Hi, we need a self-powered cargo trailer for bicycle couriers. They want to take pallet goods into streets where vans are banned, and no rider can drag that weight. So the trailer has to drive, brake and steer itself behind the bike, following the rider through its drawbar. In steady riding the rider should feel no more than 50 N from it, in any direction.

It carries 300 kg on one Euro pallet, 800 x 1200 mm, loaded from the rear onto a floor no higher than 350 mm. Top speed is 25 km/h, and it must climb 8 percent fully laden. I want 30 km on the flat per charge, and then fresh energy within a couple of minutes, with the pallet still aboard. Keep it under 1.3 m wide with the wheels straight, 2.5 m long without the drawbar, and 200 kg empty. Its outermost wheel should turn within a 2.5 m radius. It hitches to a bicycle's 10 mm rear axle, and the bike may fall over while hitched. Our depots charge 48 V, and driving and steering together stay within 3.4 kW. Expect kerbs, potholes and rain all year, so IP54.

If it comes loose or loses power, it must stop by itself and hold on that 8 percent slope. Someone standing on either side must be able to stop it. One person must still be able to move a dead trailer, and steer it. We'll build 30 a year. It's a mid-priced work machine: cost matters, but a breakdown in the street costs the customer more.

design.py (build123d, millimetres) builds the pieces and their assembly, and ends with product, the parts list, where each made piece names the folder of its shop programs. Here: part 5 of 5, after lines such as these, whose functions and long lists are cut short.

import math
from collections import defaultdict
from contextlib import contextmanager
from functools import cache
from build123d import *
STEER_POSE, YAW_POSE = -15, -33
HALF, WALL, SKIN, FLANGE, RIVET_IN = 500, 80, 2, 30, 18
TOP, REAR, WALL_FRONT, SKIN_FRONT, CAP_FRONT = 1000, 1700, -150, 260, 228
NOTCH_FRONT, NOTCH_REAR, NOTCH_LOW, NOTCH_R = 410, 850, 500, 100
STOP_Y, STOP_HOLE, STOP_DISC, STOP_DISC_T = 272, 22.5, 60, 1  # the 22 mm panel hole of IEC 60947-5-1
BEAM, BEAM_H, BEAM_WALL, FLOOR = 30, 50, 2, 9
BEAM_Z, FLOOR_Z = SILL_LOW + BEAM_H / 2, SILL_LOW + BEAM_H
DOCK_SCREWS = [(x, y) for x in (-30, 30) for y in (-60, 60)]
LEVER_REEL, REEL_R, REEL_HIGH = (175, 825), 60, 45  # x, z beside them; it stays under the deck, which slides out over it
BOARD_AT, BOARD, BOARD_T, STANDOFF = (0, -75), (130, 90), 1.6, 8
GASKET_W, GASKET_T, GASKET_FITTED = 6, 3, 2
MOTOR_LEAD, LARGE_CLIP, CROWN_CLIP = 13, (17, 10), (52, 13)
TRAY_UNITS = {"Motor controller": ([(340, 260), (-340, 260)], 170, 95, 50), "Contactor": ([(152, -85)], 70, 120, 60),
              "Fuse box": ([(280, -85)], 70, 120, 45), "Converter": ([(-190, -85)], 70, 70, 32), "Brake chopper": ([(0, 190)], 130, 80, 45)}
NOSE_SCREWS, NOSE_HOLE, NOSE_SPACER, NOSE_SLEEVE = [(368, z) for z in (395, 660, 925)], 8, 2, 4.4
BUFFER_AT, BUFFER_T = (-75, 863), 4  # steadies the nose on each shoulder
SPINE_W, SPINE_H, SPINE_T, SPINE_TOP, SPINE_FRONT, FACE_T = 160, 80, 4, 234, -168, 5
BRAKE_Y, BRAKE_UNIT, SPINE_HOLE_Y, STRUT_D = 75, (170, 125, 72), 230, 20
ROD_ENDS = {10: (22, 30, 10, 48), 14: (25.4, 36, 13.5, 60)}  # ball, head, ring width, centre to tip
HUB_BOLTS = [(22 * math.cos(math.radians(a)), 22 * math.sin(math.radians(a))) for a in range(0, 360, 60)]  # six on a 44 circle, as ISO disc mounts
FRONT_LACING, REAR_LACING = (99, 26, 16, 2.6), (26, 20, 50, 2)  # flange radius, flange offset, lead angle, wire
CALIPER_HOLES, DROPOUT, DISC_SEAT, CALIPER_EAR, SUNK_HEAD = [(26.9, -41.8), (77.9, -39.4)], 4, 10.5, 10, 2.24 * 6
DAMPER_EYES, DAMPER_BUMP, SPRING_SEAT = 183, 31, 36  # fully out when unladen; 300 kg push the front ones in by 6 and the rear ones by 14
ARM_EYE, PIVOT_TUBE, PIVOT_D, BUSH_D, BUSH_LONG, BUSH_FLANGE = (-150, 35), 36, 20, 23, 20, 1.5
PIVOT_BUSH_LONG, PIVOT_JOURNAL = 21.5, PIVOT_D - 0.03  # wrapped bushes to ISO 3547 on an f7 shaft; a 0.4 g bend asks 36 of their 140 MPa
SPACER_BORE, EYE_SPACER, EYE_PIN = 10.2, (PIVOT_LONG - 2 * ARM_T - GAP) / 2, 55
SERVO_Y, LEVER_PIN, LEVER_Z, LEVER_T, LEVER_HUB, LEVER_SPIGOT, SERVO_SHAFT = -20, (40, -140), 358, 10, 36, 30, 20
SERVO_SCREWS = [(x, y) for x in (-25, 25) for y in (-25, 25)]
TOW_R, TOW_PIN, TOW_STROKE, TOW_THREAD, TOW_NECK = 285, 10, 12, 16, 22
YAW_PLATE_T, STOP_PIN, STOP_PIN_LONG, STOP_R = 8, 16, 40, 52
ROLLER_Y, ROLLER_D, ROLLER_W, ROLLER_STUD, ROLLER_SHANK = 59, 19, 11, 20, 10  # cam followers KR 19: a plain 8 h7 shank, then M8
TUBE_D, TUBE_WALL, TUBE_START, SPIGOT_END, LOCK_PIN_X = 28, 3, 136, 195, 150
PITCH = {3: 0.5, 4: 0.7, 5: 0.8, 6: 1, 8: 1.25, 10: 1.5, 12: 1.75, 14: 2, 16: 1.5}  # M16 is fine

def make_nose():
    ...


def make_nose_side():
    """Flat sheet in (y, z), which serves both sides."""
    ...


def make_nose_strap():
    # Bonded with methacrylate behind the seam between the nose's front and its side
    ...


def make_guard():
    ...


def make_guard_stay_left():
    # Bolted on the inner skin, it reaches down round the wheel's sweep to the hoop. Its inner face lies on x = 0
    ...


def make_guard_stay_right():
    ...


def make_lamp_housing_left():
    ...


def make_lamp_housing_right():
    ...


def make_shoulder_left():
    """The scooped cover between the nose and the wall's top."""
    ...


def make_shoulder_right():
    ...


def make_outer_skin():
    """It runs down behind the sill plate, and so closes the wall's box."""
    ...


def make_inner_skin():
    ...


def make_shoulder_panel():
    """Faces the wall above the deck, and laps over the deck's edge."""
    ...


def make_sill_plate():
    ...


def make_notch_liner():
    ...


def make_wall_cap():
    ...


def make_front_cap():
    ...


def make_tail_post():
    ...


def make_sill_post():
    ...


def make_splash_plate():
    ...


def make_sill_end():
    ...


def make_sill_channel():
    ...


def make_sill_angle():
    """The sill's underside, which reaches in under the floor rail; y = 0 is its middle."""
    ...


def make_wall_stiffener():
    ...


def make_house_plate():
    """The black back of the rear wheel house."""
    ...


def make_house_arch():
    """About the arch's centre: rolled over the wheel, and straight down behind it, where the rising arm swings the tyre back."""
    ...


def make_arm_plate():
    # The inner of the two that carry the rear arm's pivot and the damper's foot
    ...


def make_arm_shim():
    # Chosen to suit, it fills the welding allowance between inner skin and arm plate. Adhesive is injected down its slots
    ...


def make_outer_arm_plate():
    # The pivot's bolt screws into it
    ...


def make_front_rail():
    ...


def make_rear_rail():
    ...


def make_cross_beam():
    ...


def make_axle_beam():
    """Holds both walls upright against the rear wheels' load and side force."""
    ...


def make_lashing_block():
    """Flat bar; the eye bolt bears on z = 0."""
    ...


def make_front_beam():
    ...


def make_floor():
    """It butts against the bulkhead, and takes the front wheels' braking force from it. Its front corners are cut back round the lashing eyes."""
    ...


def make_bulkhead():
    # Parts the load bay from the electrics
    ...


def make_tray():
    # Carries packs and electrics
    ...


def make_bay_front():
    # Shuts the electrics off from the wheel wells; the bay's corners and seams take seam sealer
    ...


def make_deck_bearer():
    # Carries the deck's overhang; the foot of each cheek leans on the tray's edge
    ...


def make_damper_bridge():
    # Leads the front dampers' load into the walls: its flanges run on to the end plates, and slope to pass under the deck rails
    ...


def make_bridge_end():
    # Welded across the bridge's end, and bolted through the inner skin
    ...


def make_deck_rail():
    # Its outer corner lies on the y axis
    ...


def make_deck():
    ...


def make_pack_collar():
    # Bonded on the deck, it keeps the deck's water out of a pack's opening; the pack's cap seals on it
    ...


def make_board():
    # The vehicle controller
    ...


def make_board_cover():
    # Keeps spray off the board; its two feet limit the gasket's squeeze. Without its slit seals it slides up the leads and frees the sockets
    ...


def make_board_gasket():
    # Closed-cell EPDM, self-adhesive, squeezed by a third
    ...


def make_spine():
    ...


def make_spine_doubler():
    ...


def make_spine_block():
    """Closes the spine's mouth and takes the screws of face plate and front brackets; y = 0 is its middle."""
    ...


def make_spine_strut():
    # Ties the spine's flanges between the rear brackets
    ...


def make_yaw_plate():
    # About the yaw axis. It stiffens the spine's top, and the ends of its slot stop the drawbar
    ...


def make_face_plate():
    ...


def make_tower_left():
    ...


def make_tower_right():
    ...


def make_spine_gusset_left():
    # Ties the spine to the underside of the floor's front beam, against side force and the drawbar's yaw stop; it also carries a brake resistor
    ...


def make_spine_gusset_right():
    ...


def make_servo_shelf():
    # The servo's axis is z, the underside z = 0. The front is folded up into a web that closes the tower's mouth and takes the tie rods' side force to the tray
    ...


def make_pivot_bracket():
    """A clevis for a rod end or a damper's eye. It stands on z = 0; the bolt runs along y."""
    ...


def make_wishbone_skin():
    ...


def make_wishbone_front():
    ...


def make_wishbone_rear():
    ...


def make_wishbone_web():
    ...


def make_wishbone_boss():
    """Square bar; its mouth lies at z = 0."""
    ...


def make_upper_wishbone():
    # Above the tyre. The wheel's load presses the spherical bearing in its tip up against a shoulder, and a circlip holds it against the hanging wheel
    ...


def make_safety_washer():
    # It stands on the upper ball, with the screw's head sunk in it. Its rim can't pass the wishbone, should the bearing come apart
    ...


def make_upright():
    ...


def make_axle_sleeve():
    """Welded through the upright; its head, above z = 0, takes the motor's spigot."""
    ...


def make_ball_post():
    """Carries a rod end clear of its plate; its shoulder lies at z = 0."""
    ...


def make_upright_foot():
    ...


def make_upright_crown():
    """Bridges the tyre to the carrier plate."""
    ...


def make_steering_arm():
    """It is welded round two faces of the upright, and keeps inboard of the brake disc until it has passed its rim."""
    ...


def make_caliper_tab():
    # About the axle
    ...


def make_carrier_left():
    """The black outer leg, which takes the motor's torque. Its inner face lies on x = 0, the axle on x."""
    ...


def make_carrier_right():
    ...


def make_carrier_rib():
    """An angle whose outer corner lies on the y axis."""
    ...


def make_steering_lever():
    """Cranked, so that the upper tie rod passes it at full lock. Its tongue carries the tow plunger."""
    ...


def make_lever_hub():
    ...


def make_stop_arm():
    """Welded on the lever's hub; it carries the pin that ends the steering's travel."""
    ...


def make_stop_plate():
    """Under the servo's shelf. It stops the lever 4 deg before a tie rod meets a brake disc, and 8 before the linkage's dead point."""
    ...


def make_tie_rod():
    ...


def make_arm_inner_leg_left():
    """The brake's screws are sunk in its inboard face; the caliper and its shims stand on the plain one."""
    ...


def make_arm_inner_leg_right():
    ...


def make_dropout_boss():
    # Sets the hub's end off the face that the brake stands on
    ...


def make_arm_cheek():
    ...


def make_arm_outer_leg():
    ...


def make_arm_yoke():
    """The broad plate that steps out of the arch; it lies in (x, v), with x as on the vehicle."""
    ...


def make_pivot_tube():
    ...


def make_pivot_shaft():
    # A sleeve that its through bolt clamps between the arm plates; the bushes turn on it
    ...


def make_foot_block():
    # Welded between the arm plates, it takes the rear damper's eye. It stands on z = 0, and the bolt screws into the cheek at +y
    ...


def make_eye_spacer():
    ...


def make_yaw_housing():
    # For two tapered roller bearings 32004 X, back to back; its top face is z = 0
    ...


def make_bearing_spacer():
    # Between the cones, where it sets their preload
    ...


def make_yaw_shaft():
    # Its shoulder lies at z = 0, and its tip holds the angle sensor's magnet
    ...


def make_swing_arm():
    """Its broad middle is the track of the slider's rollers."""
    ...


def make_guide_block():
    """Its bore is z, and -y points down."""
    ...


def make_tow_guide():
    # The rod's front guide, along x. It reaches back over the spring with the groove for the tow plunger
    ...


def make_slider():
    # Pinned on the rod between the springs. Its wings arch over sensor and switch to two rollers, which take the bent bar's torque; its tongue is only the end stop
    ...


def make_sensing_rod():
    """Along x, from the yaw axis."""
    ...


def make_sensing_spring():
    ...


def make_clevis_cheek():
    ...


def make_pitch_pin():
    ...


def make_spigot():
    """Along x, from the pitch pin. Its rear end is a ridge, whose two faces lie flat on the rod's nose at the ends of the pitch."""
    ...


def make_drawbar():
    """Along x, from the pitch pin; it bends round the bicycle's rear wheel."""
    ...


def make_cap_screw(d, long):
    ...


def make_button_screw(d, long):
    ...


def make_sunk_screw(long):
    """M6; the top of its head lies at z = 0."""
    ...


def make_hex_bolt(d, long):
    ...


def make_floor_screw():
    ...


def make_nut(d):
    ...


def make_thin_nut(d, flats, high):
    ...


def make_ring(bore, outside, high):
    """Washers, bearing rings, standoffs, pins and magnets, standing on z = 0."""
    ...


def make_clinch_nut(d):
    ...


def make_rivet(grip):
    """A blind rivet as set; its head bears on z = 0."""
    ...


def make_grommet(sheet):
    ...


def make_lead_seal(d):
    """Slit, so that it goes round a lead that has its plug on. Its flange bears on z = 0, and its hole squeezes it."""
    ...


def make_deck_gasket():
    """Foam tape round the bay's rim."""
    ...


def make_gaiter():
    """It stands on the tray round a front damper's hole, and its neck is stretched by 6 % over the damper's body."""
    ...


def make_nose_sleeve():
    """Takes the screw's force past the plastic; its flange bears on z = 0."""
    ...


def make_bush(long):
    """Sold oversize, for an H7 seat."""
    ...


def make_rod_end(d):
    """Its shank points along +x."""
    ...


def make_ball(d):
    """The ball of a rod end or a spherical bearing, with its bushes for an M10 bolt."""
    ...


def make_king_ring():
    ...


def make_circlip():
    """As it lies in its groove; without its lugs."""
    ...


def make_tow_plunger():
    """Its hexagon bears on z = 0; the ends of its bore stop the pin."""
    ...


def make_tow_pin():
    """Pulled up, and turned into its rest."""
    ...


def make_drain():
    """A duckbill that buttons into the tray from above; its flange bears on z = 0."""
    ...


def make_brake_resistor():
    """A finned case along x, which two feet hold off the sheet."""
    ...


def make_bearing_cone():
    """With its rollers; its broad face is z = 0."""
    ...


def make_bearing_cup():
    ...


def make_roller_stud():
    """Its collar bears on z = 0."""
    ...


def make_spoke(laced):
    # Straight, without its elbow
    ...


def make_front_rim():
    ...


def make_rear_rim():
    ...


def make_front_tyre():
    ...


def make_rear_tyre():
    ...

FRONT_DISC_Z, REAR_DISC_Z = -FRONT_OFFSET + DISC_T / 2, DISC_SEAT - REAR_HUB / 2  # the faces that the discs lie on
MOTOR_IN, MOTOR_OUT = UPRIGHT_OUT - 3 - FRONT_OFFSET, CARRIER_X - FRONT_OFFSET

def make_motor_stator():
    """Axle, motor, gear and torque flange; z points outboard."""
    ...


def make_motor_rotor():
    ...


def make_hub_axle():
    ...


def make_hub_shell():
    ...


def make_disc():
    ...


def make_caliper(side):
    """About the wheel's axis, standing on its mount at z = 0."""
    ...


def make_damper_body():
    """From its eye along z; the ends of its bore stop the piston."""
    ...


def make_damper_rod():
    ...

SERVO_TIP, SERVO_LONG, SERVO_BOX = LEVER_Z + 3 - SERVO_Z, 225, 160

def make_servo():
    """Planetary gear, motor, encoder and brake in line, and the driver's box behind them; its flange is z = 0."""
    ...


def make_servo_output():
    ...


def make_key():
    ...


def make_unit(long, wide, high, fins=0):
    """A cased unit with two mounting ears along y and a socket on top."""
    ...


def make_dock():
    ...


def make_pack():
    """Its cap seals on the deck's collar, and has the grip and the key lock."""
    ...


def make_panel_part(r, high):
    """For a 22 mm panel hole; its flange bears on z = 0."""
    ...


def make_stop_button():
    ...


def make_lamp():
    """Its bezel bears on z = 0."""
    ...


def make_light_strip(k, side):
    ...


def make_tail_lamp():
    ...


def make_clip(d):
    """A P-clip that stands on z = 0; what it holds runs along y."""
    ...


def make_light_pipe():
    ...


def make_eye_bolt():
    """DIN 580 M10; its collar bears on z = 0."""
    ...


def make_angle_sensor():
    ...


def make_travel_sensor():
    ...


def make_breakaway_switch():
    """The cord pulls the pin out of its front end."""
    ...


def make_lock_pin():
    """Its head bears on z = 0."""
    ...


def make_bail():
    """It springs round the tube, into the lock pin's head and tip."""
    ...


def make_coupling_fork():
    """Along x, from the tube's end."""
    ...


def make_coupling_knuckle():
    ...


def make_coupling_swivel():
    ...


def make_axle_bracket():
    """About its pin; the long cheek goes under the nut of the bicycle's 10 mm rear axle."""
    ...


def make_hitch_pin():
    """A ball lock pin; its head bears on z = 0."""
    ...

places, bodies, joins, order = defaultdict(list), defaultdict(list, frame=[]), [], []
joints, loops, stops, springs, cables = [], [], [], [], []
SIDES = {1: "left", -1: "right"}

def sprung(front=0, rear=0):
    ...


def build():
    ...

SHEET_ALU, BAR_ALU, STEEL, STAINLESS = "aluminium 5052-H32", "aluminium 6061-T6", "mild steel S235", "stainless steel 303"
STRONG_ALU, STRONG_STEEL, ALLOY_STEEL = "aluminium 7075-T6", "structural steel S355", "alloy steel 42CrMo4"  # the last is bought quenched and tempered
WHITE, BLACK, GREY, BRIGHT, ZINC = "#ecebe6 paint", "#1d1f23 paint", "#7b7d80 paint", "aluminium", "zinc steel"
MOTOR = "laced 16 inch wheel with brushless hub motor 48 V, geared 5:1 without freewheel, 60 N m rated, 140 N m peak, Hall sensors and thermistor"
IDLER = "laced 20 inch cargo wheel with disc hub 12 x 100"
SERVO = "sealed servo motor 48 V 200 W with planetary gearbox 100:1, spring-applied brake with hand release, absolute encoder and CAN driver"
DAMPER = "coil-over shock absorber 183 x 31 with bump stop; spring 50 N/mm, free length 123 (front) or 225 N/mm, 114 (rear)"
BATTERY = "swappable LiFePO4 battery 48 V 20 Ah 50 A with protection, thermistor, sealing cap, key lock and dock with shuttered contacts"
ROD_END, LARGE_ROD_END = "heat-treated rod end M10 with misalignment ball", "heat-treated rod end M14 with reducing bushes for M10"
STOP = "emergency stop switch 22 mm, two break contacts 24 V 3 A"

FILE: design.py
SPHERICAL = "maintenance-free wide-angle spherical plain bearing GEH 17, 17 x 35 x 20, with reducing bushes for M10"
PLUNGER = "stainless indexing plunger M16 x 1.5 with rest position, pin 10, stroke 12"
BEARING, ROLLER = "tapered roller bearing 32004 X, greased, with sealing ring", "sealed stainless cam follower KR 19"
COUPLING = "cargo trailer coupling for a 28 x 3 tube, with roll swivel, ball lock pin and axle bracket"
PANEL_THREAD = [{"male": True, "d": 22, "pitch": 1, "from": [0, 0, 0], "to": [0, 0, -14]}]


def made(folder, material, finish, **more):
    return {"folder": folder, "material": material, "finish": finish, **more}


def bought(name, finish, grams, **more):
    return {"bought": name, "finish": finish, "grams": grams, **more}


def thread(d, start, end, centre=(0, 0), male=False):
    return {"male": male, "d": d, "pitch": PITCH[d], "from": [*centre, start], "to": [*centre, end]}


if __name__ == "__main__":
    build()
    assembly = Compound(children=[
        *[place * make_nose() for place in places["Nose"]],  # Nose
        *[place * make_nose_side() for place in places["Nose side"]],  # Nose side
        *[place * make_nose_strap() for place in places["Nose strap"]],  # Nose strap
        *[place * make_guard() for place in places["Guard"]],  # Guard
        *[place * make_guard_stay_left() for place in places["Guard stay left"]],  # Guard stay left
        *[place * make_guard_stay_right() for place in places["Guard stay right"]],  # Guard stay right
        *[place * make_lamp_housing_left() for place in places["Lamp housing left"]],  # Lamp housing left
        *[place * make_lamp_housing_right() for place in places["Lamp housing right"]],  # Lamp housing right
        *[place * make_shoulder_left() for place in places["Shoulder left"]],  # Shoulder left
        *[place * make_shoulder_right() for place in places["Shoulder right"]],  # Shoulder right
        *[place * make_outer_skin() for place in places["Outer skin"]],  # Outer skin
        *[place * make_inner_skin() for place in places["Inner skin"]],  # Inner skin
        *[place * make_shoulder_panel() for place in places["Shoulder panel"]],  # Shoulder panel
        *[place * make_sill_plate() for place in places["Sill plate"]],  # Sill plate
        *[place * make_notch_liner() for place in places["Notch liner"]],  # Notch liner
        *[place * make_wall_cap() for place in places["Wall cap"]],  # Wall cap
        *[place * make_front_cap() for place in places["Front cap"]],  # Front cap
        *[place * make_tail_post() for place in places["Tail post"]],  # Tail post
        *[place * make_sill_post() for place in places["Sill post"]],  # Sill post
        *[place * make_sill_end() for place in places["Sill end"]],  # Sill end
        *[place * make_sill_channel() for place in places["Sill channel"]],  # Sill channel
        *[place * make_sill_angle() for place in places["Sill angle"]],  # Sill angle
        *[place * make_wall_stiffener() for place in places["Wall stiffener"]],  # Wall stiffener
        *[place * make_splash_plate() for place in places["Splash plate"]],  # Splash plate
        *[place * make_house_plate() for place in places["House plate"]],  # House plate
        *[place * make_house_arch() for place in places["House arch"]],  # House arch
        *[place * make_bulkhead() for place in places["Bulkhead"]],  # Bulkhead
        *[place * make_deck() for place in places["Deck"]],  # Deck
        *[place * make_deck_bearer() for place in places["Deck bearer"]],  # Deck bearer
        *[place * make_pack_collar() for place in places["Pack collar"]],  # Pack collar
        *[place * make_arm_plate() for place in places["Arm plate"]],  # Arm plate
        *[place * make_arm_shim() for place in places["Arm shim"]],  # Arm shim
        *[place * make_outer_arm_plate() for place in places["Outer arm plate"]],  # Outer arm plate
        *[place * make_tray() for place in places["Tray"]],  # Tray
        *[place * make_bay_front() for place in places["Bay front"]],  # Bay front
        *[place * make_damper_bridge() for place in places["Damper bridge"]],  # Damper bridge
        *[place * make_bridge_end() for place in places["Bridge end"]],  # Bridge end
        *[place * make_deck_rail() for place in places["Deck rail"]],  # Deck rail
        *[place * make_spine() for place in places["Spine"]],  # Spine
        *[place * make_spine_doubler() for place in places["Spine doubler"]],  # Spine doubler
        *[place * make_face_plate() for place in places["Face plate"]],  # Face plate
        *[place * make_tower_left() for place in places["Tower left"]],  # Tower left
        *[place * make_tower_right() for place in places["Tower right"]],  # Tower right
        *[place * make_spine_gusset_left() for place in places["Spine gusset left"]],  # Spine gusset left
        *[place * make_spine_gusset_right() for place in places["Spine gusset right"]],  # Spine gusset right
        *[place * make_servo_shelf() for place in places["Servo shelf"]],  # Servo shelf
        *[place * make_front_rail() for place in places["Front rail"]],  # Front rail
        *[place * make_rear_rail() for place in places["Rear rail"]],  # Rear rail
        *[place * make_cross_beam() for place in places["Cross beam"]],  # Cross beam
        *[place * make_front_beam() for place in places["Front beam"]],  # Front beam
        *[place * make_axle_beam() for place in places["Axle beam"]],  # Axle beam
        *[place * make_lashing_block() for place in places["Lashing block"]],  # Lashing block
        *[place * make_board_cover() for place in places["Board cover"]],  # Board cover
        *[place * make_floor() for place in places["Floor"]],  # Floor
        *[place * make_board() for place in places["Board"]],  # Board
        *[place * make_spine_block() for place in places["Spine block"]],  # Spine block
        *[place * make_pivot_bracket() for place in places["Pivot bracket"]],  # Pivot bracket
        *[place * make_upper_wishbone() for place in places["Upper wishbone"]],  # Upper wishbone
        *[place * make_arm_inner_leg_left() for place in places["Arm inner leg left"]],  # Arm inner leg left
        *[place * make_arm_inner_leg_right() for place in places["Arm inner leg right"]],  # Arm inner leg right
        *[place * make_arm_cheek() for place in places["Arm cheek"]],  # Arm cheek
        *[place * make_arm_outer_leg() for place in places["Arm outer leg"]],  # Arm outer leg
        *[place * make_arm_yoke() for place in places["Arm yoke"]],  # Arm yoke
        *[place * make_dropout_boss() for place in places["Dropout boss"]],  # Dropout boss
        *[place * make_pivot_tube() for place in places["Pivot tube"]],  # Pivot tube
        *[place * make_eye_spacer() for place in places["Eye spacer"]],  # Eye spacer
        *[place * make_foot_block() for place in places["Foot block"]],  # Foot block
        *[place * make_spine_strut() for place in places["Spine strut"]],  # Spine strut
        *[place * make_yaw_plate() for place in places["Yaw plate"]],  # Yaw plate
        *[place * make_yaw_housing() for place in places["Yaw housing"]],  # Yaw housing
        *[place * make_bearing_spacer() for place in places["Bearing spacer"]],  # Bearing spacer
        *[place * make_slider() for place in places["Slider"]],  # Slider
        *[place * make_clevis_cheek() for place in places["Clevis cheek"]],  # Clevis cheek
        *[place * make_drawbar() for place in places["Drawbar"]],  # Drawbar
        *[place * make_swing_arm() for place in places["Swing arm"]],  # Swing arm
        *[place * make_spigot() for place in places["Spigot"]],  # Spigot
        *[place * make_board_gasket() for place in places["Board gasket"]],  # Board gasket
        *[place * make_guide_block() for place in places["Guide block"]],  # Guide block
        *[place * make_tow_guide() for place in places["Tow guide"]],  # Tow guide
        *[place * make_wishbone_skin() for place in places["Wishbone skin"]],  # Wishbone skin
        *[place * make_wishbone_front() for place in places["Wishbone front"]],  # Wishbone front
        *[place * make_wishbone_rear() for place in places["Wishbone rear"]],  # Wishbone rear
        *[place * make_wishbone_web() for place in places["Wishbone web"]],  # Wishbone web
        *[place * make_wishbone_boss() for place in places["Wishbone boss"]],  # Wishbone boss
        *[place * make_upright() for place in places["Upright"]],  # Upright
        *[place * make_axle_sleeve() for place in places["Axle sleeve"]],  # Axle sleeve
        *[place * make_ball_post() for place in places["Ball post"]],  # Ball post
        *[place * make_upright_foot() for place in places["Upright foot"]],  # Upright foot
        *[place * make_upright_crown() for place in places["Upright crown"]],  # Upright crown
        *[place * make_steering_arm() for place in places["Steering arm"]],  # Steering arm
        *[place * make_caliper_tab() for place in places["Caliper tab"]],  # Caliper tab
        *[place * make_carrier_left() for place in places["Carrier left"]],  # Carrier left
        *[place * make_carrier_right() for place in places["Carrier right"]],  # Carrier right
        *[place * make_carrier_rib() for place in places["Carrier rib"]],  # Carrier rib
        *[place * make_steering_lever() for place in places["Steering lever"]],  # Steering lever
        *[place * make_lever_hub() for place in places["Lever hub"]],  # Lever hub
        *[place * make_stop_arm() for place in places["Stop arm"]],  # Stop arm
        *[place * make_stop_plate() for place in places["Stop plate"]],  # Stop plate
        *[place * make_tie_rod() for place in places["Tie rod"]],  # Tie rod
        *[place * make_yaw_shaft() for place in places["Yaw shaft"]],  # Yaw shaft
        *[place * make_sensing_rod() for place in places["Sensing rod"]],  # Sensing rod
        *[place * make_pivot_shaft() for place in places["Pivot shaft"]],  # Pivot shaft
        *[place * make_pitch_pin() for place in places["Pitch pin"]],  # Pitch pin
        *[place * make_safety_washer() for place in places["Safety washer"]],  # Safety washer
        *[place * make_sensing_spring() for place in places["Sensing spring"]],  # Sensing spring
        *[place * make_cap_screw(3, 8) for place in places["Screw M3x8"]],  # Screw M3x8
        *[place * make_cap_screw(4, 25) for place in places["Screw M4x25"]],  # Screw M4x25
        *[place * make_cap_screw(5, 10) for place in places["Screw M5x10"]],  # Screw M5x10
        *[place * make_cap_screw(6, 12) for place in places["Screw M6x12"]],  # Screw M6x12
        *[place * make_cap_screw(6, 16) for place in places["Screw M6x16"]],  # Screw M6x16
        *[place * make_cap_screw(6, 20) for place in places["Screw M6x20"]],  # Screw M6x20
        *[place * make_cap_screw(6, 25) for place in places["Screw M6x25"]],  # Screw M6x25
        *[place * make_cap_screw(8, 25) for place in places["Screw M8x25"]],  # Screw M8x25
        *[place * make_cap_screw(10, 50) for place in places["Screw M10x50"]],  # Screw M10x50
        *[place * make_cap_screw(10, 65) for place in places["Screw M10x65"]],  # Screw M10x65
        *[place * make_cap_screw(12, 50) for place in places["Screw M12x50"]],  # Screw M12x50
        *[place * make_cap_screw(12, 130) for place in places["Screw M12x130"]],  # Screw M12x130
        *[place * make_button_screw(5, 10) for place in places["Button screw M5x10"]],  # Button screw M5x10
        *[place * make_button_screw(6, 10) for place in places["Button screw M6x10"]],  # Button screw M6x10
        *[place * make_button_screw(10, 16) for place in places["Button screw M10x16"]],  # Button screw M10x16
        *[place * make_button_screw(10, 40) for place in places["Button screw M10x40"]],  # Button screw M10x40
        *[place * make_button_screw(10, 60) for place in places["Button screw M10x60"]],  # Button screw M10x60
        *[place * make_button_screw(12, 75) for place in places["Button screw M12x75"]],  # Button screw M12x75
        *[place * make_sunk_screw(20) for place in places["Sunk screw M6x20"]],  # Sunk screw M6x20
        *[place * make_hex_bolt(6, 16) for place in places["Bolt M6x16"]],  # Bolt M6x16
        *[place * make_hex_bolt(6, 20) for place in places["Bolt M6x20"]],  # Bolt M6x20
        *[place * make_hex_bolt(8, 20) for place in places["Bolt M8x20"]],  # Bolt M8x20
        *[place * make_hex_bolt(8, 25) for place in places["Bolt M8x25"]],  # Bolt M8x25
        *[place * make_hex_bolt(10, 30) for place in places["Bolt M10x30"]],  # Bolt M10x30
        *[place * make_hex_bolt(10, 40) for place in places["Bolt M10x40"]],  # Bolt M10x40
        *[place * make_hex_bolt(10, 80) for place in places["Bolt M10x80"]],  # Bolt M10x80
        *[place * make_floor_screw() for place in places["Floor screw"]],  # Floor screw
        *[place * make_nut(6) for place in places["Nut M6"]],  # Nut M6
        *[place * make_nut(8) for place in places["Nut M8"]],  # Nut M8
        *[place * make_nut(10) for place in places["Nut M10"]],  # Nut M10
        *[place * make_nut(12) for place in places["Nut M12"]],  # Nut M12
        *[place * make_thin_nut(10, 16, 5) for place in places["Lock nut M10"]],  # Lock nut M10
        *[place * make_thin_nut(14, 21, 7) for place in places["Lock nut M14"]],  # Lock nut M14
        *[place * make_clinch_nut(5) for place in places["Clinch nut M5"]],  # Clinch nut M5
        *[place * make_clinch_nut(6) for place in places["Clinch nut M6"]],  # Clinch nut M6
        *[place * make_ring(3, 4.2, STANDOFF) for place in places["Standoff"]],  # Standoff
        *[place * make_ring(13, 24, 2.5) for place in places["Washer M12"]],  # Washer M12
        *[place * make_ring(10.5, 20, 2) for place in places["Washer M10"]],  # Washer M10
        *[place * make_ring(8.4, 24, 2) for place in places["Washer M8"]],  # Washer M8
        *[place * make_ring(8.4, LEVER_SPIGOT, 4) for place in places["Shaft washer"]],  # Shaft washer
        *[place * make_nose_sleeve() for place in places["Nose sleeve"]],  # Nose sleeve
        *[place * make_ring(6.4, 12, NOSE_SPACER) for place in places["Nose spacer"]],  # Nose spacer
        *[place * make_ring(5.3, 10, GASKET_FITTED) for place in places["Deck spacer"]],  # Deck spacer
        *[place * make_ring(0, STOP_PIN, STOP_PIN_LONG) for place in places["Stop pin"]],  # Stop pin
        *[place * make_ring(0, 5, 32) for place in places["Slider pin"]],  # Slider pin
        *[place * make_ring(0, 10, EYE_PIN) for place in places["Eye pin"]],  # Eye pin
        *[place * make_ring(0, 14, BUFFER_T) for place in places["Buffer"]],  # Buffer
        *[place * make_deck_gasket() for place in places["Deck gasket"]],  # Deck gasket
        *[place * make_gaiter() for place in places["Gaiter"]],  # Gaiter
        *[place * make_drain() for place in places["Drain valve"]],  # Drain valve
        *[place * make_clip(5) for place in places["Hose clip"]],  # Hose clip
        *[place * make_clip(4) for place in places["Lead clip"]],  # Lead clip
        *[place * make_clip(MOTOR_LEAD) for place in places["Cable clip"]],  # Cable clip
        *[place * make_light_pipe() for place in places["Light pipe"]],  # Light pipe
        *[place * make_ring(0, 5, TUBE_D) for place in places["Plug pin"]],  # Plug pin
        *[place * make_ring(0, 6, 3) for place in places["Magnet"]],  # Magnet
        *[place * make_ring(0, 6, 3) for place in places["Angle magnet"]],  # Angle magnet
        *[place * make_bearing_cone() for place in places["Bearing inner ring"]],  # Bearing inner ring
        *[place * make_bearing_cup() for place in places["Bearing outer ring"]],  # Bearing outer ring
        *[place * make_roller_stud() for place in places["Roller stud"]],  # Roller stud
        *[place * make_ring(10.1, ROLLER_D, ROLLER_W) for place in places["Roller"]],  # Roller
        *[place * make_rivet(4) for place in places["Rivet grip 4"]],  # Rivet grip 4
        *[place * make_rivet(4.5) for place in places["Rivet grip 4.5"]],  # Rivet grip 4.5
        *[place * make_rivet(5) for place in places["Rivet grip 5"]],  # Rivet grip 5
        *[place * make_rivet(6) for place in places["Rivet grip 6"]],  # Rivet grip 6
        *[place * make_rivet(7) for place in places["Rivet grip 7"]],  # Rivet grip 7
        *[place * make_rivet(14) for place in places["Rivet grip 14"]],  # Rivet grip 14
        *[place * make_rivet(16) for place in places["Rivet grip 16"]],  # Rivet grip 16
        *[place * make_rivet(4) for place in places["Black rivet"]],  # Black rivet
        *[place * make_rivet(5) for place in places["Steel rivet"]],  # Steel rivet
        *[place * make_grommet(SPINE_T) for place in places["Spine grommet"]],  # Spine grommet
        *[place * make_lead_seal(3) for place in places["Lead seal 3"]],  # Lead seal 3
        *[place * make_lead_seal(4) for place in places["Lead seal 4"]],  # Lead seal 4
        *[place * make_lead_seal(5) for place in places["Lead seal 5"]],  # Lead seal 5
        *[place * make_grommet(SKIN) for place in places["Grommet"]],  # Grommet
        *[place * make_bush(BUSH_LONG) for place in places["Bush"]],  # Bush
        *[place * make_bush(PIVOT_BUSH_LONG) for place in places["Pivot bush"]],  # Pivot bush
        *[place * make_key() for place in places["Key"]],  # Key
        *[place * make_rod_end(10) for place in places["Rod end"]],  # Rod end
        *[place * make_ball(10) for place in places["Rod end ball"]],  # Rod end ball
        *[place * make_rod_end(14) for place in places["Large rod end"]],  # Large rod end
        *[place * make_ball(14) for place in places["Large rod end ball"]],  # Large rod end ball
        *[place * make_king_ring() for place in places["King ring"]],  # King ring
        *[place * make_ball(17) for place in places["King ball"]],  # King ball
        *[place * make_circlip() for place in places["Circlip"]],  # Circlip
        *[place * make_motor_stator() for place in places["Motor stator"]],  # Motor stator
        *[place * make_motor_rotor() for place in places["Motor rotor"]],  # Motor rotor
        *[place * make_front_rim() for place in places["Front rim"]],  # Front rim
        *[place * make_spoke(FRONT_LACING) for place in places["Front spoke"]],  # Front spoke
        *[place * make_front_tyre() for place in places["Front tyre"]],  # Front tyre
        *[place * make_hub_axle() for place in places["Hub axle"]],  # Hub axle
        *[place * make_hub_shell() for place in places["Hub shell"]],  # Hub shell
        *[place * make_rear_rim() for place in places["Rear rim"]],  # Rear rim
        *[place * make_spoke(REAR_LACING) for place in places["Rear spoke"]],  # Rear spoke

        *[place * make_rear_tyre() for place in places["Rear tyre"]],  # Rear tyre
        *[place * make_disc() for place in places["Brake disc"]],  # Brake disc
        *[place * make_caliper(1) for place in places["Caliper left"]],  # Caliper left
        *[place * make_caliper(-1) for place in places["Caliper right"]],  # Caliper right
        *[place * make_damper_body() for place in places["Damper body"]],  # Damper body
        *[place * make_damper_rod() for place in places["Damper rod"]],  # Damper rod
        *[place * make_ring(32, 46, DAMPER_EYES - 2 * SPRING_SEAT) for place in places["Front spring"]],  # Front spring
        *[place * make_ring(29, 48, DAMPER_EYES - 2 * SPRING_SEAT) for place in places["Rear spring"]],  # Rear spring
        *[place * make_servo() for place in places["Servo"]],  # Servo
        *[place * make_servo_output() for place in places["Servo output"]],  # Servo output
        *[place * make_tow_plunger() for place in places["Tow plunger"]],  # Tow plunger
        *[place * make_tow_pin() for place in places["Tow pin"]],  # Tow pin
        *[place * make_unit(*BRAKE_UNIT) for place in places["Brake unit"]],  # Brake unit
        *[place * make_unit(*TRAY_UNITS["Motor controller"][1:], 10) for place in places["Motor controller"]],  # Motor controller
        *[place * make_unit(*TRAY_UNITS["Contactor"][1:]) for place in places["Contactor"]],  # Contactor
        *[place * make_unit(*TRAY_UNITS["Fuse box"][1:]) for place in places["Fuse box"]],  # Fuse box
        *[place * make_unit(*TRAY_UNITS["Converter"][1:], 8) for place in places["Converter"]],  # Converter
        *[place * make_unit(*TRAY_UNITS["Brake chopper"][1:], 8) for place in places["Brake chopper"]],  # Brake chopper
        *[place * make_brake_resistor() for place in places["Brake resistor"]],  # Brake resistor
        *[place * make_dock() for place in places["Dock"]],  # Dock
        *[place * make_pack() for place in places["Pack"]],  # Pack
        *[place * make_panel_part(13.5, 19) for place in places["Stop switch"]],  # Stop switch
        *[place * make_stop_button() for place in places["Stop button"]],  # Stop button
        *[place * make_ring(STOP_HOLE, STOP_DISC, STOP_DISC_T) for place in places["Stop disc"]],  # Stop disc
        *[place * make_panel_part(10, 14) for place in places["Main switch"]],  # Main switch
        *[place * make_panel_part(13, 12) for place in places["Charge socket"]],  # Charge socket
        *[place * make_panel_part(13.5, 30) for place in places["Release knob"]],  # Release knob
        *[place * make_panel_part(REEL_R, REEL_HIGH) for place in places["Hand lever"]],  # Hand lever
        *[place * make_thin_nut(22, 27, 4) for place in places["Stop nut"]],  # Stop nut
        *[place * make_lamp() for place in places["Lamp"]],  # Lamp
        *[place * make_light_strip(0, 1) for place in places["Long light strip left"]],  # Long light strip left
        *[place * make_light_strip(0, -1) for place in places["Long light strip right"]],  # Long light strip right
        *[place * make_light_strip(1, 1) for place in places["Short light strip left"]],  # Short light strip left
        *[place * make_light_strip(1, -1) for place in places["Short light strip right"]],  # Short light strip right
        *[place * make_tail_lamp() for place in places["Tail lamp"]],  # Tail lamp
        *[place * make_eye_bolt() for place in places["Eye bolt"]],  # Eye bolt
        *[place * make_angle_sensor() for place in places["Angle sensor"]],  # Angle sensor
        *[place * make_travel_sensor() for place in places["Travel sensor"]],  # Travel sensor
        *[place * make_breakaway_switch() for place in places["Breakaway switch"]],  # Breakaway switch
        *[place * make_lock_pin() for place in places["Lock pin"]],  # Lock pin
        *[place * make_bail() for place in places["Bail"]],  # Bail
        *[place * make_coupling_fork() for place in places["Coupling fork"]],  # Coupling fork
        *[place * make_coupling_knuckle() for place in places["Coupling knuckle"]],  # Coupling knuckle
        *[place * make_coupling_swivel() for place in places["Coupling swivel"]],  # Coupling swivel
        *[place * make_axle_bracket() for place in places["Axle bracket"]],  # Axle bracket
        *[place * make_hitch_pin() for place in places["Hitch pin"]],  # Hitch pin
    ])

    product = {
        "name": "TrailerDuck cargo trailer",
        "yearly": 30,
        "pieces": {
            "Nose": made("nose", "ABS", WHITE),
            "Nose side": made("nose_side", "ABS", WHITE),
            "Nose strap": made("nose_strap", "ABS", "white plastic"),
            "Guard": made("guard", "aluminium 6061-T4", BLACK),
            "Guard stay left": made("guard_stay_left", SHEET_ALU, BLACK),
            "Guard stay right": made("guard_stay_right", SHEET_ALU, BLACK),
            "Lamp housing left": made("lamp_housing_left", "PA12", "black plastic"),
            "Lamp housing right": made("lamp_housing_right", "PA12", "black plastic"),
            "Shoulder left": made("shoulder_left", "PA12", WHITE),
            "Shoulder right": made("shoulder_right", "PA12", WHITE),
            "Outer skin": made("outer_skin", SHEET_ALU, WHITE),
            "Inner skin": made("inner_skin", SHEET_ALU, WHITE),
            "Shoulder panel": made("shoulder_panel", SHEET_ALU, WHITE),
            "Sill plate": made("sill_plate", SHEET_ALU, WHITE),
            "Notch liner": made("notch_liner", SHEET_ALU, WHITE),
            "Wall cap": made("wall_cap", SHEET_ALU, WHITE),
            "Front cap": made("front_cap", SHEET_ALU, WHITE),
            "Tail post": made("tail_post", SHEET_ALU, WHITE),
            "Sill post": made("sill_post", SHEET_ALU, WHITE),
            "Sill end": made("sill_end", SHEET_ALU, WHITE),
            "Sill channel": made("sill_channel", SHEET_ALU, WHITE),
            "Sill angle": made("sill_angle", SHEET_ALU, WHITE),
            "Wall stiffener": made("wall_stiffener", SHEET_ALU, WHITE),
            "Splash plate": made("splash_plate", SHEET_ALU, BLACK),
            "House plate": made("house_plate", SHEET_ALU, BLACK),
            "House arch": made("house_arch", SHEET_ALU, BLACK),
            "Bulkhead": made("bulkhead", SHEET_ALU, BLACK),
            "Deck": made("deck", SHEET_ALU, BLACK),
            "Deck bearer": made("deck_bearer", SHEET_ALU, BRIGHT),
            "Pack collar": made("pack_collar", SHEET_ALU, BLACK),
            "Arm plate": made("arm_plate", BAR_ALU, BRIGHT),
            "Arm shim": made("arm_shim", BAR_ALU, BRIGHT),
            "Outer arm plate": made("outer_arm_plate", BAR_ALU, BRIGHT),
            "Tray": made("tray", SHEET_ALU, BRIGHT),
            "Bay front": made("bay_front", SHEET_ALU, BRIGHT),
            "Damper bridge": made("damper_bridge", SHEET_ALU, BRIGHT),
            "Bridge end": made("bridge_end", SHEET_ALU, BRIGHT),
            "Deck rail": made("deck_rail", SHEET_ALU, BRIGHT),
            "Spine": made("spine", SHEET_ALU, BRIGHT),
            "Spine doubler": made("spine_doubler", SHEET_ALU, BRIGHT),
            "Face plate": made("face_plate", SHEET_ALU, BRIGHT),
            "Tower left": made("tower_left", SHEET_ALU, BRIGHT),
            "Tower right": made("tower_right", SHEET_ALU, BRIGHT),
            "Spine gusset left": made("spine_gusset_left", SHEET_ALU, BRIGHT),
            "Spine gusset right": made("spine_gusset_right", SHEET_ALU, BRIGHT),
            "Servo shelf": made("servo_shelf", SHEET_ALU, BRIGHT),
            "Front rail": made("front_rail", "aluminium 6063-T6", BRIGHT),
            "Rear rail": made("rear_rail", "aluminium 6063-T6", BRIGHT),
            "Cross beam": made("cross_beam", "aluminium 6063-T6", BRIGHT),
            "Front beam": made("front_beam", "aluminium 6063-T6", BRIGHT),
            "Axle beam": made("axle_beam", BAR_ALU, BRIGHT),
            "Lashing block": made("lashing_block", BAR_ALU, BRIGHT),
            "Board cover": made("board_cover", "PA12", "black plastic"),
            "Floor": made("floor", "plywood", "#26221f paint"),
            "Board": made("board", "FR4", "green plastic"),
            "Spine block": made("spine_block", BAR_ALU, BRIGHT),
            "Pivot bracket": made("pivot_bracket", BAR_ALU, BRIGHT),
            "Upper wishbone": made("upper_wishbone", BAR_ALU, BRIGHT),
            "Arm inner leg left": made("arm_inner_leg_left", BAR_ALU, BRIGHT),
            "Arm inner leg right": made("arm_inner_leg_right", BAR_ALU, BRIGHT),
            "Arm cheek": made("arm_cheek", BAR_ALU, BRIGHT),
            "Arm outer leg": made("arm_outer_leg", BAR_ALU, BRIGHT),
            "Arm yoke": made("arm_yoke", BAR_ALU, BRIGHT),
            "Dropout boss": made("dropout_boss", BAR_ALU, BRIGHT),
            "Pivot tube": made("pivot_tube", BAR_ALU, BRIGHT),
            "Eye spacer": made("eye_spacer", BAR_ALU, BRIGHT),
            "Foot block": made("foot_block", BAR_ALU, BRIGHT),
            "Spine strut": made("spine_strut", BAR_ALU, BRIGHT),
            "Yaw plate": made("yaw_plate", BAR_ALU, BRIGHT),
            "Yaw housing": made("yaw_housing", BAR_ALU, BRIGHT),
            "Bearing spacer": made("bearing_spacer", BAR_ALU, BRIGHT),
            "Slider": made("slider", BAR_ALU, BRIGHT),
            "Clevis cheek": made("clevis_cheek", BAR_ALU, BRIGHT),
            "Drawbar": made("drawbar", BAR_ALU, BRIGHT),
            "Swing arm": made("swing_arm", STRONG_ALU, BRIGHT),
            "Spigot": made("spigot", STRONG_ALU, BRIGHT),
            "Board gasket": made("board_gasket", "foam", "black rubber"),
            "Guide block": made("guide_block", BAR_ALU, "black anodised aluminium"),
            "Tow guide": made("tow_guide", BAR_ALU, "black anodised aluminium"),
            "Wishbone skin": made("wishbone_skin", STEEL, GREY),
            "Wishbone front": made("wishbone_front", STEEL, GREY),
            "Wishbone rear": made("wishbone_rear", STEEL, GREY),
            "Wishbone web": made("wishbone_web", STEEL, GREY),
            "Wishbone boss": made("wishbone_boss", STEEL, GREY),
            "Upright": made("upright", STEEL, BLACK),
            "Axle sleeve": made("axle_sleeve", STEEL, BLACK),
            "Ball post": made("ball_post", STRONG_STEEL, BLACK),
            "Upright foot": made("upright_foot", STEEL, BLACK),
            "Upright crown": made("upright_crown", STEEL, BLACK),
            "Steering arm": made("steering_arm", STRONG_STEEL, BLACK),
            "Caliper tab": made("caliper_tab", STEEL, BLACK),
            "Carrier left": made("carrier_left", STEEL, BLACK),
            "Carrier right": made("carrier_right", STEEL, BLACK),
            "Carrier rib": made("carrier_rib", STEEL, BLACK),
            "Steering lever": made("steering_lever", STEEL, BLACK),
            "Lever hub": made("lever_hub", STEEL, BLACK),
            "Stop arm": made("stop_arm", STEEL, BLACK),
            "Stop plate": made("stop_plate", BAR_ALU, BRIGHT),
            "Tie rod": made("tie_rod", "steel C45", ZINC),
            "Yaw shaft": made("yaw_shaft", ALLOY_STEEL, ZINC),
            "Sensing rod": made("sensing_rod", ALLOY_STEEL, "nickel"),
            "Pivot shaft": made("pivot_shaft", STAINLESS, "stainless steel"),
            "Pitch pin": made("pitch_pin", STAINLESS, "stainless steel"),
            "Safety washer": made("safety_washer", STAINLESS, "stainless steel"),
            "Sensing spring": made("sensing_spring", "stainless steel 304", "stainless steel"),
            "Screw M3x8": {"bought": "ISO4762 M3x8", "finish": ZINC},
            "Screw M4x25": {"bought": "ISO4762 M4x25", "finish": ZINC},
            "Screw M5x10": {"bought": "ISO4762 M5x10", "finish": ZINC},
            "Screw M6x12": {"bought": "ISO4762 M6x12", "finish": ZINC},
            "Screw M6x16": {"bought": "ISO4762 M6x16", "finish": ZINC},
            "Screw M6x20": {"bought": "ISO4762 M6x20", "finish": ZINC},
            "Screw M6x25": {"bought": "ISO4762 M6x25", "finish": ZINC},
            "Screw M8x25": {"bought": "ISO4762 M8x25", "finish": ZINC},
            "Screw M10x50": {"bought": "ISO4762 M10x50", "finish": ZINC},
            "Screw M10x65": {"bought": "ISO4762 M10x65", "finish": ZINC},
            "Screw M12x50": {"bought": "ISO4762 M12x50", "finish": ZINC},
            "Screw M12x130": {"bought": "ISO4762 M12x130", "finish": ZINC},
            "Button screw M5x10": {"bought": "ISO7380 M5x10", "finish": ZINC},
            "Button screw M6x10": {"bought": "ISO7380 M6x10", "finish": ZINC},
            "Button screw M10x16": {"bought": "ISO7380 M10x16", "finish": ZINC},
            "Button screw M10x40": {"bought": "ISO7380 M10x40", "finish": ZINC},
            "Button screw M10x60": {"bought": "ISO7380 M10x60", "finish": ZINC},
            "Button screw M12x75": bought("button head screw ISO 7380 M12 x 75, 10.9", ZINC, 72, material="steel", threads=[thread(12, 0, -75, male=True)]),
            "Sunk screw M6x20": {"bought": "ISO10642 M6x20", "finish": ZINC},
            "Bolt M6x16": {"bought": "ISO4017 M6x16"},
            "Bolt M6x20": {"bought": "ISO4017 M6x20"},
            "Bolt M8x20": {"bought": "ISO4017 M8x20"},
            "Bolt M8x25": {"bought": "ISO4017 M8x25"},
            "Bolt M10x30": {"bought": "ISO4017 M10x30"},
            "Bolt M10x40": {"bought": "ISO4017 M10x40"},
            "Bolt M10x80": {"bought": "ISO4017 M10x80"},
            "Floor screw": {"bought": "TAPPING 4.8x19"},
            "Nut M6": {"bought": "ISO7040 M6"},
            "Nut M8": {"bought": "ISO7040 M8"},
            "Nut M10": {"bought": "ISO7040 M10"},
            "Nut M12": {"bought": "ISO7040 M12"},
            "Lock nut M10": {"bought": "ISO4035 M10"},
            "Lock nut M14": {"bought": "ISO4035 M14"},
            "Clinch nut M5": {"bought": "CLINCH M5"},
            "Clinch nut M6": {"bought": "CLINCH M6"},
            "Standoff": {"bought": "STANDOFF M3x8"},
            "Washer M12": {"bought": "ISO7089 M12"},
            "Washer M10": {"bought": "ISO7089 M10"},
            "Washer M8": bought("large washer ISO 7093 M8, 8.4 x 24 x 2", ZINC, 6, material="steel"),
            "Shaft washer": bought("shaft end washer 8.4 x 30 x 4", ZINC, 20),
            "Nose sleeve": bought("flanged compression limiter for M6", ZINC, 1.5, material="steel"),
            "Nose spacer": bought("self-adhesive steel spacer 6.4 x 12 x 2", ZINC, 1.3, material="steel"),
            "Deck spacer": bought("self-adhesive steel spacer 5.3 x 10 x 2", ZINC, 0.9, material="steel"),
            "Stop pin": bought("hardened stainless dowel pin ISO 8734 16 x 40", "stainless steel", 62, material="stainless steel 420"),
            "Slider pin": bought("hardened stainless dowel pin ISO 8734 5 x 32", "stainless steel", 5, material="stainless steel 420"),
            "Eye pin": bought("hardened stainless dowel pin ISO 8734 10 x 55", "stainless steel", 34, material="stainless steel 420"),
            "Buffer": bought("self-adhesive rubber buffer 14 x 4", "black rubber", 1, material="rubber EPDM"),
            "Deck gasket": bought("self-adhesive closed-cell EPDM foam tape 6 x 3", "black rubber", 8, material="foam"),
            "Gaiter": bought("rubber gaiter 70 x 97 for a 28 mm tube", "black rubber", 45, material="rubber EPDM"),
            "Drain valve": bought("duckbill drain valve for a 12 mm hole", "black rubber", 2, material="rubber EPDM"),
            "Hose clip": bought("cushioned P-clip 5 x 12", "black plastic", 3),
            "Lead clip": bought("cushioned P-clip 4 x 12", "black plastic", 3),
            "Cable clip": bought("cushioned P-clip 13 x 12", "black plastic", 5),
            "Light pipe": bought("panel light pipe 3 x 22", "clear", 0.2, material="PC"),
            "Plug pin": {"bought": "ISO2338 5x28"},
            "Magnet": {"bought": "MAGNET 6x3"},
            "Angle magnet": bought("diametrically magnetised disc magnet 6 x 3", "nickel", 0.6),
            "Bearing inner ring": bought(BEARING, "steel", 60),
            "Bearing outer ring": bought(BEARING, "steel", 40),
            "Roller stud": bought(ROLLER, "stainless steel", 15, threads=[thread(8, -ROLLER_SHANK, -ROLLER_STUD, male=True)]),
            "Roller": bought(ROLLER, "stainless steel", 14),
            "Rivet grip 4": bought("blind rivet ISO 15977 4.8 x 10", WHITE, 1, material="aluminium", set=True),
            "Rivet grip 4.5": bought("blind rivet ISO 15977 4.8 x 10", BRIGHT, 1, material="aluminium", set=True),
            "Rivet grip 5": bought("blind rivet ISO 15977 4.8 x 10", BRIGHT, 1, material="aluminium", set=True),
            "Rivet grip 6": bought("blind rivet ISO 15977 4.8 x 12", WHITE, 1, material="aluminium", set=True),
            "Rivet grip 7": bought("blind rivet ISO 15977 4.8 x 12", BRIGHT, 1, material="aluminium", set=True),
            "Rivet grip 14": bought("blind rivet ISO 15977 4.8 x 20", WHITE, 1.5, material="aluminium", set=True),
            "Rivet grip 16": bought("blind rivet ISO 15977 4.8 x 25", WHITE, 1.5, material="aluminium", set=True),
            "Black rivet": bought("blind rivet ISO 15977 4.8 x 10", BLACK, 1, material="aluminium", set=True),
            "Steel rivet": bought("stainless blind rivet ISO 15983 4.8 x 10", "stainless steel", 2.5, material="stainless steel 304", set=True),
            "Spine grommet": bought("cable grommet 30 x 24 for 4 mm", "black rubber", 5, material="rubber EPDM"),
            "Lead seal 3": bought("slit sealing grommet 10 for a 3 mm lead", "black rubber", 0.5, material="rubber EPDM"),
            "Lead seal 4": bought("slit sealing grommet 14 for a 4 mm lead", "black rubber", 1, material="rubber EPDM"),
            "Lead seal 5": bought("slit sealing grommet 14 for a 5 mm lead", "black rubber", 1, material="rubber EPDM"),
            "Grommet": bought("cable grommet 30 x 24", "black rubber", 4, material="rubber EPDM"),
            "Bush": bought("flanged polymer bush 20 x 23 x 20", "#d8c98a plastic", 4, material="acetal (POM)"),
            "Pivot bush": bought("flanged bronze-backed PTFE composite bush ISO 3547, 20 x 23 x 21.5, 140 MPa", "bronze", 21, material="phosphor bronze"),
            "Key": bought("parallel key DIN 6885 B 6 x 6 x 45", "steel", 13),
            "Rod end": bought(ROD_END, ZINC, 45, threads=[{"male": True, "d": 10, "pitch": 1.5, "from": [18, 0, 0], "to": [ROD_ENDS[10][-1], 0, 0]}]),
            "Rod end ball": bought(ROD_END, "chrome", 28),
            "Large rod end": bought(LARGE_ROD_END, ZINC, 100, threads=[{"male": True, "d": 14, "pitch": 2, "from": [24, 0, 0], "to": [ROD_ENDS[14][-1], 0, 0]}]),
            "Large rod end ball": bought(LARGE_ROD_END, "chrome", 50),
            "King ring": bought(SPHERICAL, "steel", 30),
            "King ball": bought(SPHERICAL, "chrome", 60),
            "Circlip": bought("circlip DIN 472 35 x 1.5", "blackened steel", 4, material="spring steel", flexible=True),
            "Motor stator": bought(MOTOR, BLACK, 3100, threads=[thread(12, MOTOR_IN, MOTOR_IN + 26), thread(10, MOTOR_OUT, MOTOR_OUT - 16)] + [thread(6, MOTOR_OUT, MOTOR_OUT - 12, p) for p in HUB_BOLTS]),
            "Motor rotor": bought(MOTOR, BLACK, 2200, threads=[thread(5, FRONT_DISC_Z, FRONT_DISC_Z + 10, p) for p in HUB_BOLTS]),
            "Front rim": bought(MOTOR, BLACK, 950),
            "Front spoke": bought(MOTOR, "stainless steel", 7),
            "Front tyre": bought("moped tyre 2.25-16 with tube, 140 kg", "black rubber", 2000, material="rubber NR"),
            "Hub axle": bought(IDLER, BLACK, 90),
            "Hub shell": bought(IDLER, BLACK, 220, threads=[thread(5, REAR_DISC_Z, REAR_DISC_Z + 9, p) for p in HUB_BOLTS]),
            "Rear rim": bought(IDLER, BLACK, 560),
            "Rear spoke": bought(IDLER, "stainless steel", 5),
            "Rear tyre": bought("cargo cycle tyre 52-406 with tube, 170 kg", "black rubber", 1000, material="rubber NR"),
            "Brake disc": bought("brake disc 180 x 2, six bolts", "stainless steel", 190),
            "Caliper left": bought("hydraulic brake caliper IS 2000 with pads and shims, left-hand", BLACK, 220, threads=[thread(6, 0, CALIPER_EAR, (x, y)) for x, y in CALIPER_HOLES]),
            "Caliper right": bought("hydraulic brake caliper IS 2000 with pads and shims, right-hand", BLACK, 220, threads=[thread(6, 0, CALIPER_EAR, (x, -y)) for x, y in CALIPER_HOLES]),
            "Damper body": bought(DAMPER, BLACK, 240),
            "Damper rod": bought(DAMPER, "chrome", 130),
            "Front spring": bought(DAMPER, "#2a6fb0 paint", 260, material="spring steel"),
            "Rear spring": bought(DAMPER, "#2a6fb0 paint", 460, material="spring steel"),
            "Servo": bought(SERVO, BLACK, 3800, threads=[thread(6, 0, 12, p) for p in SERVO_SCREWS]),
            "Servo output": bought(SERVO, "steel", 300, threads=[thread(8, SERVO_TIP, SERVO_TIP + 19)]),
            "Tow plunger": bought(PLUNGER, "stainless steel", 40, threads=[thread(TOW_THREAD, 0, -TOW_NECK, male=True)]),
            "Tow pin": bought(PLUNGER, "black plastic", 40),
            "Brake unit": bought("sealed electro-hydraulic brake actuator 12 V 5 A, two circuits, spring-applied through a throttle, with hand release", BLACK, 1900),
            "Motor controller": bought("sealed brushless motor controller 48 V 40 A, 100 A a phase for 10 s, with CAN and regeneration", BRIGHT, 750),
            "Contactor": bought("sealed contactor unit 48 V 150 A with precharge, coil 12 V 0.3 A, outputs fused 40, 40, 40 and 15 A", "black plastic", 480),
            "Fuse box": bought("sealed fuse box 58 V with two-way MOSFET switches for two packs, fuses 100 A, 15 A and 5 A", BRIGHT, 380),
            "Converter": bought("sealed DC converter 48 V to 12 V 20 A", BRIGHT, 320),
            "Brake chopper": bought("sealed brake chopper 56 V 40 A for outside resistors, with inputs for their thermal switches", BRIGHT, 400),
            "Brake resistor": bought("aluminium-clad braking resistor 3 ohm, 1050 W for 3 min and 600 W lasting in the air stream, IP65, with thermal switch", BRIGHT, 1500),
            "Dock": bought(BATTERY, "black plastic", 700, threads=[thread(5, 0, 10, p) for p in DOCK_SCREWS]),
            "Pack": bought(BATTERY, "dark grey plastic", 9100),
            "Stop switch": bought(STOP, "chrome", 60, threads=PANEL_THREAD),
            "Stop button": bought(STOP, "#d3241c plastic", 15),
            "Stop disc": bought("emergency stop legend plate 60, blank", "#e8c31c plastic", 3, material="ABS"),
            "Main switch": bought("key switch 22 mm, 58 V 1 A", "chrome", 60, threads=PANEL_THREAD),
            "Charge socket": bought("charging socket 22 mm with cap, 58 V 15 A", "black plastic", 35, threads=PANEL_THREAD),
            "Release knob": bought("locking pull knob 22 mm with Bowden cable and a positive-break contact 24 V 3 A, open when pulled", "black plastic", 150, threads=PANEL_THREAD),
            "Hand lever": bought("short hand lever without lock, on 2.5 m of Bowden cable wound on a rimmed reel for a 22 mm panel hole", "black plastic", 400, threads=PANEL_THREAD),
            "Stop nut": bought("panel nut M22 x 1", ZINC, 8, threads=[{"male": False, "d": 22, "pitch": 1, "from": [0, 0, 0], "to": [0, 0, 4]}]),
            "Lamp": bought("LED lamp 18 mm, 12 V 1.5 W", "chrome", 10),
            "Long light strip left": bought("flexible LED light strip 12 V 1 W, cut to 85", "#1b1b26 plastic", 5),
            "Long light strip right": bought("flexible LED light strip 12 V 1 W, cut to 85", "#1b1b26 plastic", 5),
            "Short light strip left": bought("flexible LED light strip 12 V 1 W, cut to 50", "#1b1b26 plastic", 5),
            "Short light strip right": bought("flexible LED light strip 12 V 1 W, cut to 50", "#1b1b26 plastic", 5),
            "Tail lamp": bought("LED tail lamp with reflector, 12 V 2 W", "#b01818 plastic", 35),
            "Eye bolt": bought("eye bolt DIN 580 M10, 2.3 kN", ZINC, 110, material="steel", threads=[thread(10, 0, -17, male=True)]),
            "Angle sensor": bought("Hall angle sensor 5 V, 360 deg, with its zero taught in", "black plastic", 35),
            "Travel sensor": bought("magnetic linear position sensor 5 V, 60 mm", "black plastic", 40),
            "Breakaway switch": bought("breakaway switch 24 V 3 A with pull pin and cord, opens when pulled", "black plastic", 45),
            "Lock pin": bought("lock pin 6 x 37", ZINC, 12),
            "Bail": bought("spring wire clip 2 for a lock pin", ZINC, 1.7, material="spring steel", flexible=True),
            "Coupling fork": bought(COUPLING, "stainless steel", 210),
            "Coupling knuckle": bought(COUPLING, "stainless steel", 55),
            "Coupling swivel": bought(COUPLING, "stainless steel", 60),
            "Axle bracket": bought(COUPLING, "stainless steel", 75),
            "Hitch pin": bought(COUPLING, "stainless steel", 25),
        },
        "bodies": bodies, "joins": joins, "joints": joints, "loops": loops, "stops": stops, "springs": springs, "order": order,
        # 48 V, 100 A, orange cables: each pack by 2 x 10 mm2 to the fuse box, whose switches pass current both ways, and on by 2 x 25 mm2 to the contactor.
        # From there, by a fuse each: both motor controllers (40 A, 2 x 6 mm2), the brake chopper (40 A, 2 x 4 mm2) and the steering servo (15 A, 2 x 1.5 mm2).
        # Braking current charges the packs. When they are full or cold, the chopper holds the rail under 56 V: its two resistors outside the bay
        # (2 x 2.5 mm2 each, and the cores of a thermal switch) take 2.1 kW, where a laden 8 % descent returns 1.8. Beyond that the board hands over to the discs.
        # The key switch turns the fuse box on; the charging socket feeds it by the 15 A fuse.
        # 48 V, 5 A: fuse box to converter. 12 V, 20 A: converter to brake unit (5 A) and board (3 A). 5 V and 3.3 V are made on the board.
        # Each hub motor: one cable of 3 x 6 mm2 from its controller, with the cores of Hall sensors and thermistor; 43 A a phase at rated torque.
        # Controllers, servo and brake unit: CAN and enable from the board. The servo's driver lifts its brake.
        # Drawbar angle and travel sensors: 5 V and one analogue input each.
        # Head lamps with light strips, and tail lamps: a resettable fuse in each of the four leads, apart from the logic's fuse, and switches that limit their current. A short darkens that lamp, and the rest runs on.
        # Both stop buttons, the breakaway switch and the release knob's contact lie in series with the contactor's coil and the enable lines: any of them cuts the drives,
        # the servo's brake holds the steering where it stands, and the brake unit's spring applies. The switch's cord is tied to the axle bracket.
        # The loop's four leads end in two-pin Micro-Fit plugs and the coil's in a three-pin one, so that none of them changes places with a lamp's JST XH.
        # Four hoses lead from the brake unit to the calipers. The release knob frees the servo's brake, so that the dead trailer can be steered; while it is out, nothing drives.
        # The hand lever frees the discs, and only while it is held; its cable reaches over the deck to the drawbar.
        # The tow plunger then lets the drawbar steer. Before it drives, the board turns the lever a little, and stays off if the drawbar's angle follows.
        "cables": cables,
        # Servo: 0.64 N m x 100 x 0.9. Wheels: 455 N rated and 1060 N peak; laden, the level takes 100 N and an 8 % climb 415 N.
        "drives": [{"joint": "steering", "by": ["Servo-1", "Servo output-1"], "rated": 57, "peak": 150, "speed": 90, "brake": True}]
        + [{"joint": f"{side} front wheel", "by": [f"Motor stator-{k}", f"Motor rotor-{k}"], "rated": 60, "peak": 140, "speed": 1510, "brake": True} for k, side in enumerate(SIDES.values(), 1)],
        "tools": [{"on": "Floor-1", "at": [0, (NOTCH_FRONT + REAR) / 2, FLOOR_Z + FLOOR], "payload_kg": 300}],
        "carries": [{"on": ["Floor-1"], "newtons": 2950}],
        "rolls": {"along": [0, -1, 0], "wheels": [[f"{side} {end.lower()} wheel", f"{end} tyre-{k}"] for end in ("Front", "Rear") for k, side in enumerate(SIDES.values(), 1)]},
        "show": [
            {"move": {"drawbar pitch": 18}, "seconds": 0.7},
            {"move": {"drawbar yaw": -YAW_POSE, "steering": -STEER_POSE, **sprung(-0.5)}, "seconds": 0.7},
            {"move": {"drawbar slide": 15, "roll": 600}, "light": True, "seconds": 1.1},
            {"move": {"roll": 750, **sprung(front=-16)}, "seconds": 0.3},
            {"move": {"roll": 900, **sprung(rear=-16)}, "seconds": 0.3},
            {"move": {"drawbar slide": -15, "roll": 1100, **sprung()}, "seconds": 0.6},
            {"move": {"drawbar slide": 0, "drawbar yaw": 42 - YAW_POSE, "steering": 50 - STEER_POSE, **sprung(-0.5)}, "seconds": 1.2},
            {"move": {"drawbar yaw": -15, "steering": -25, **sprung()}, "seconds": 1.4},
        ],
        "spec": {"grams": 150000, "volts": 48, "watts": 3400, "ip": 54},
    }
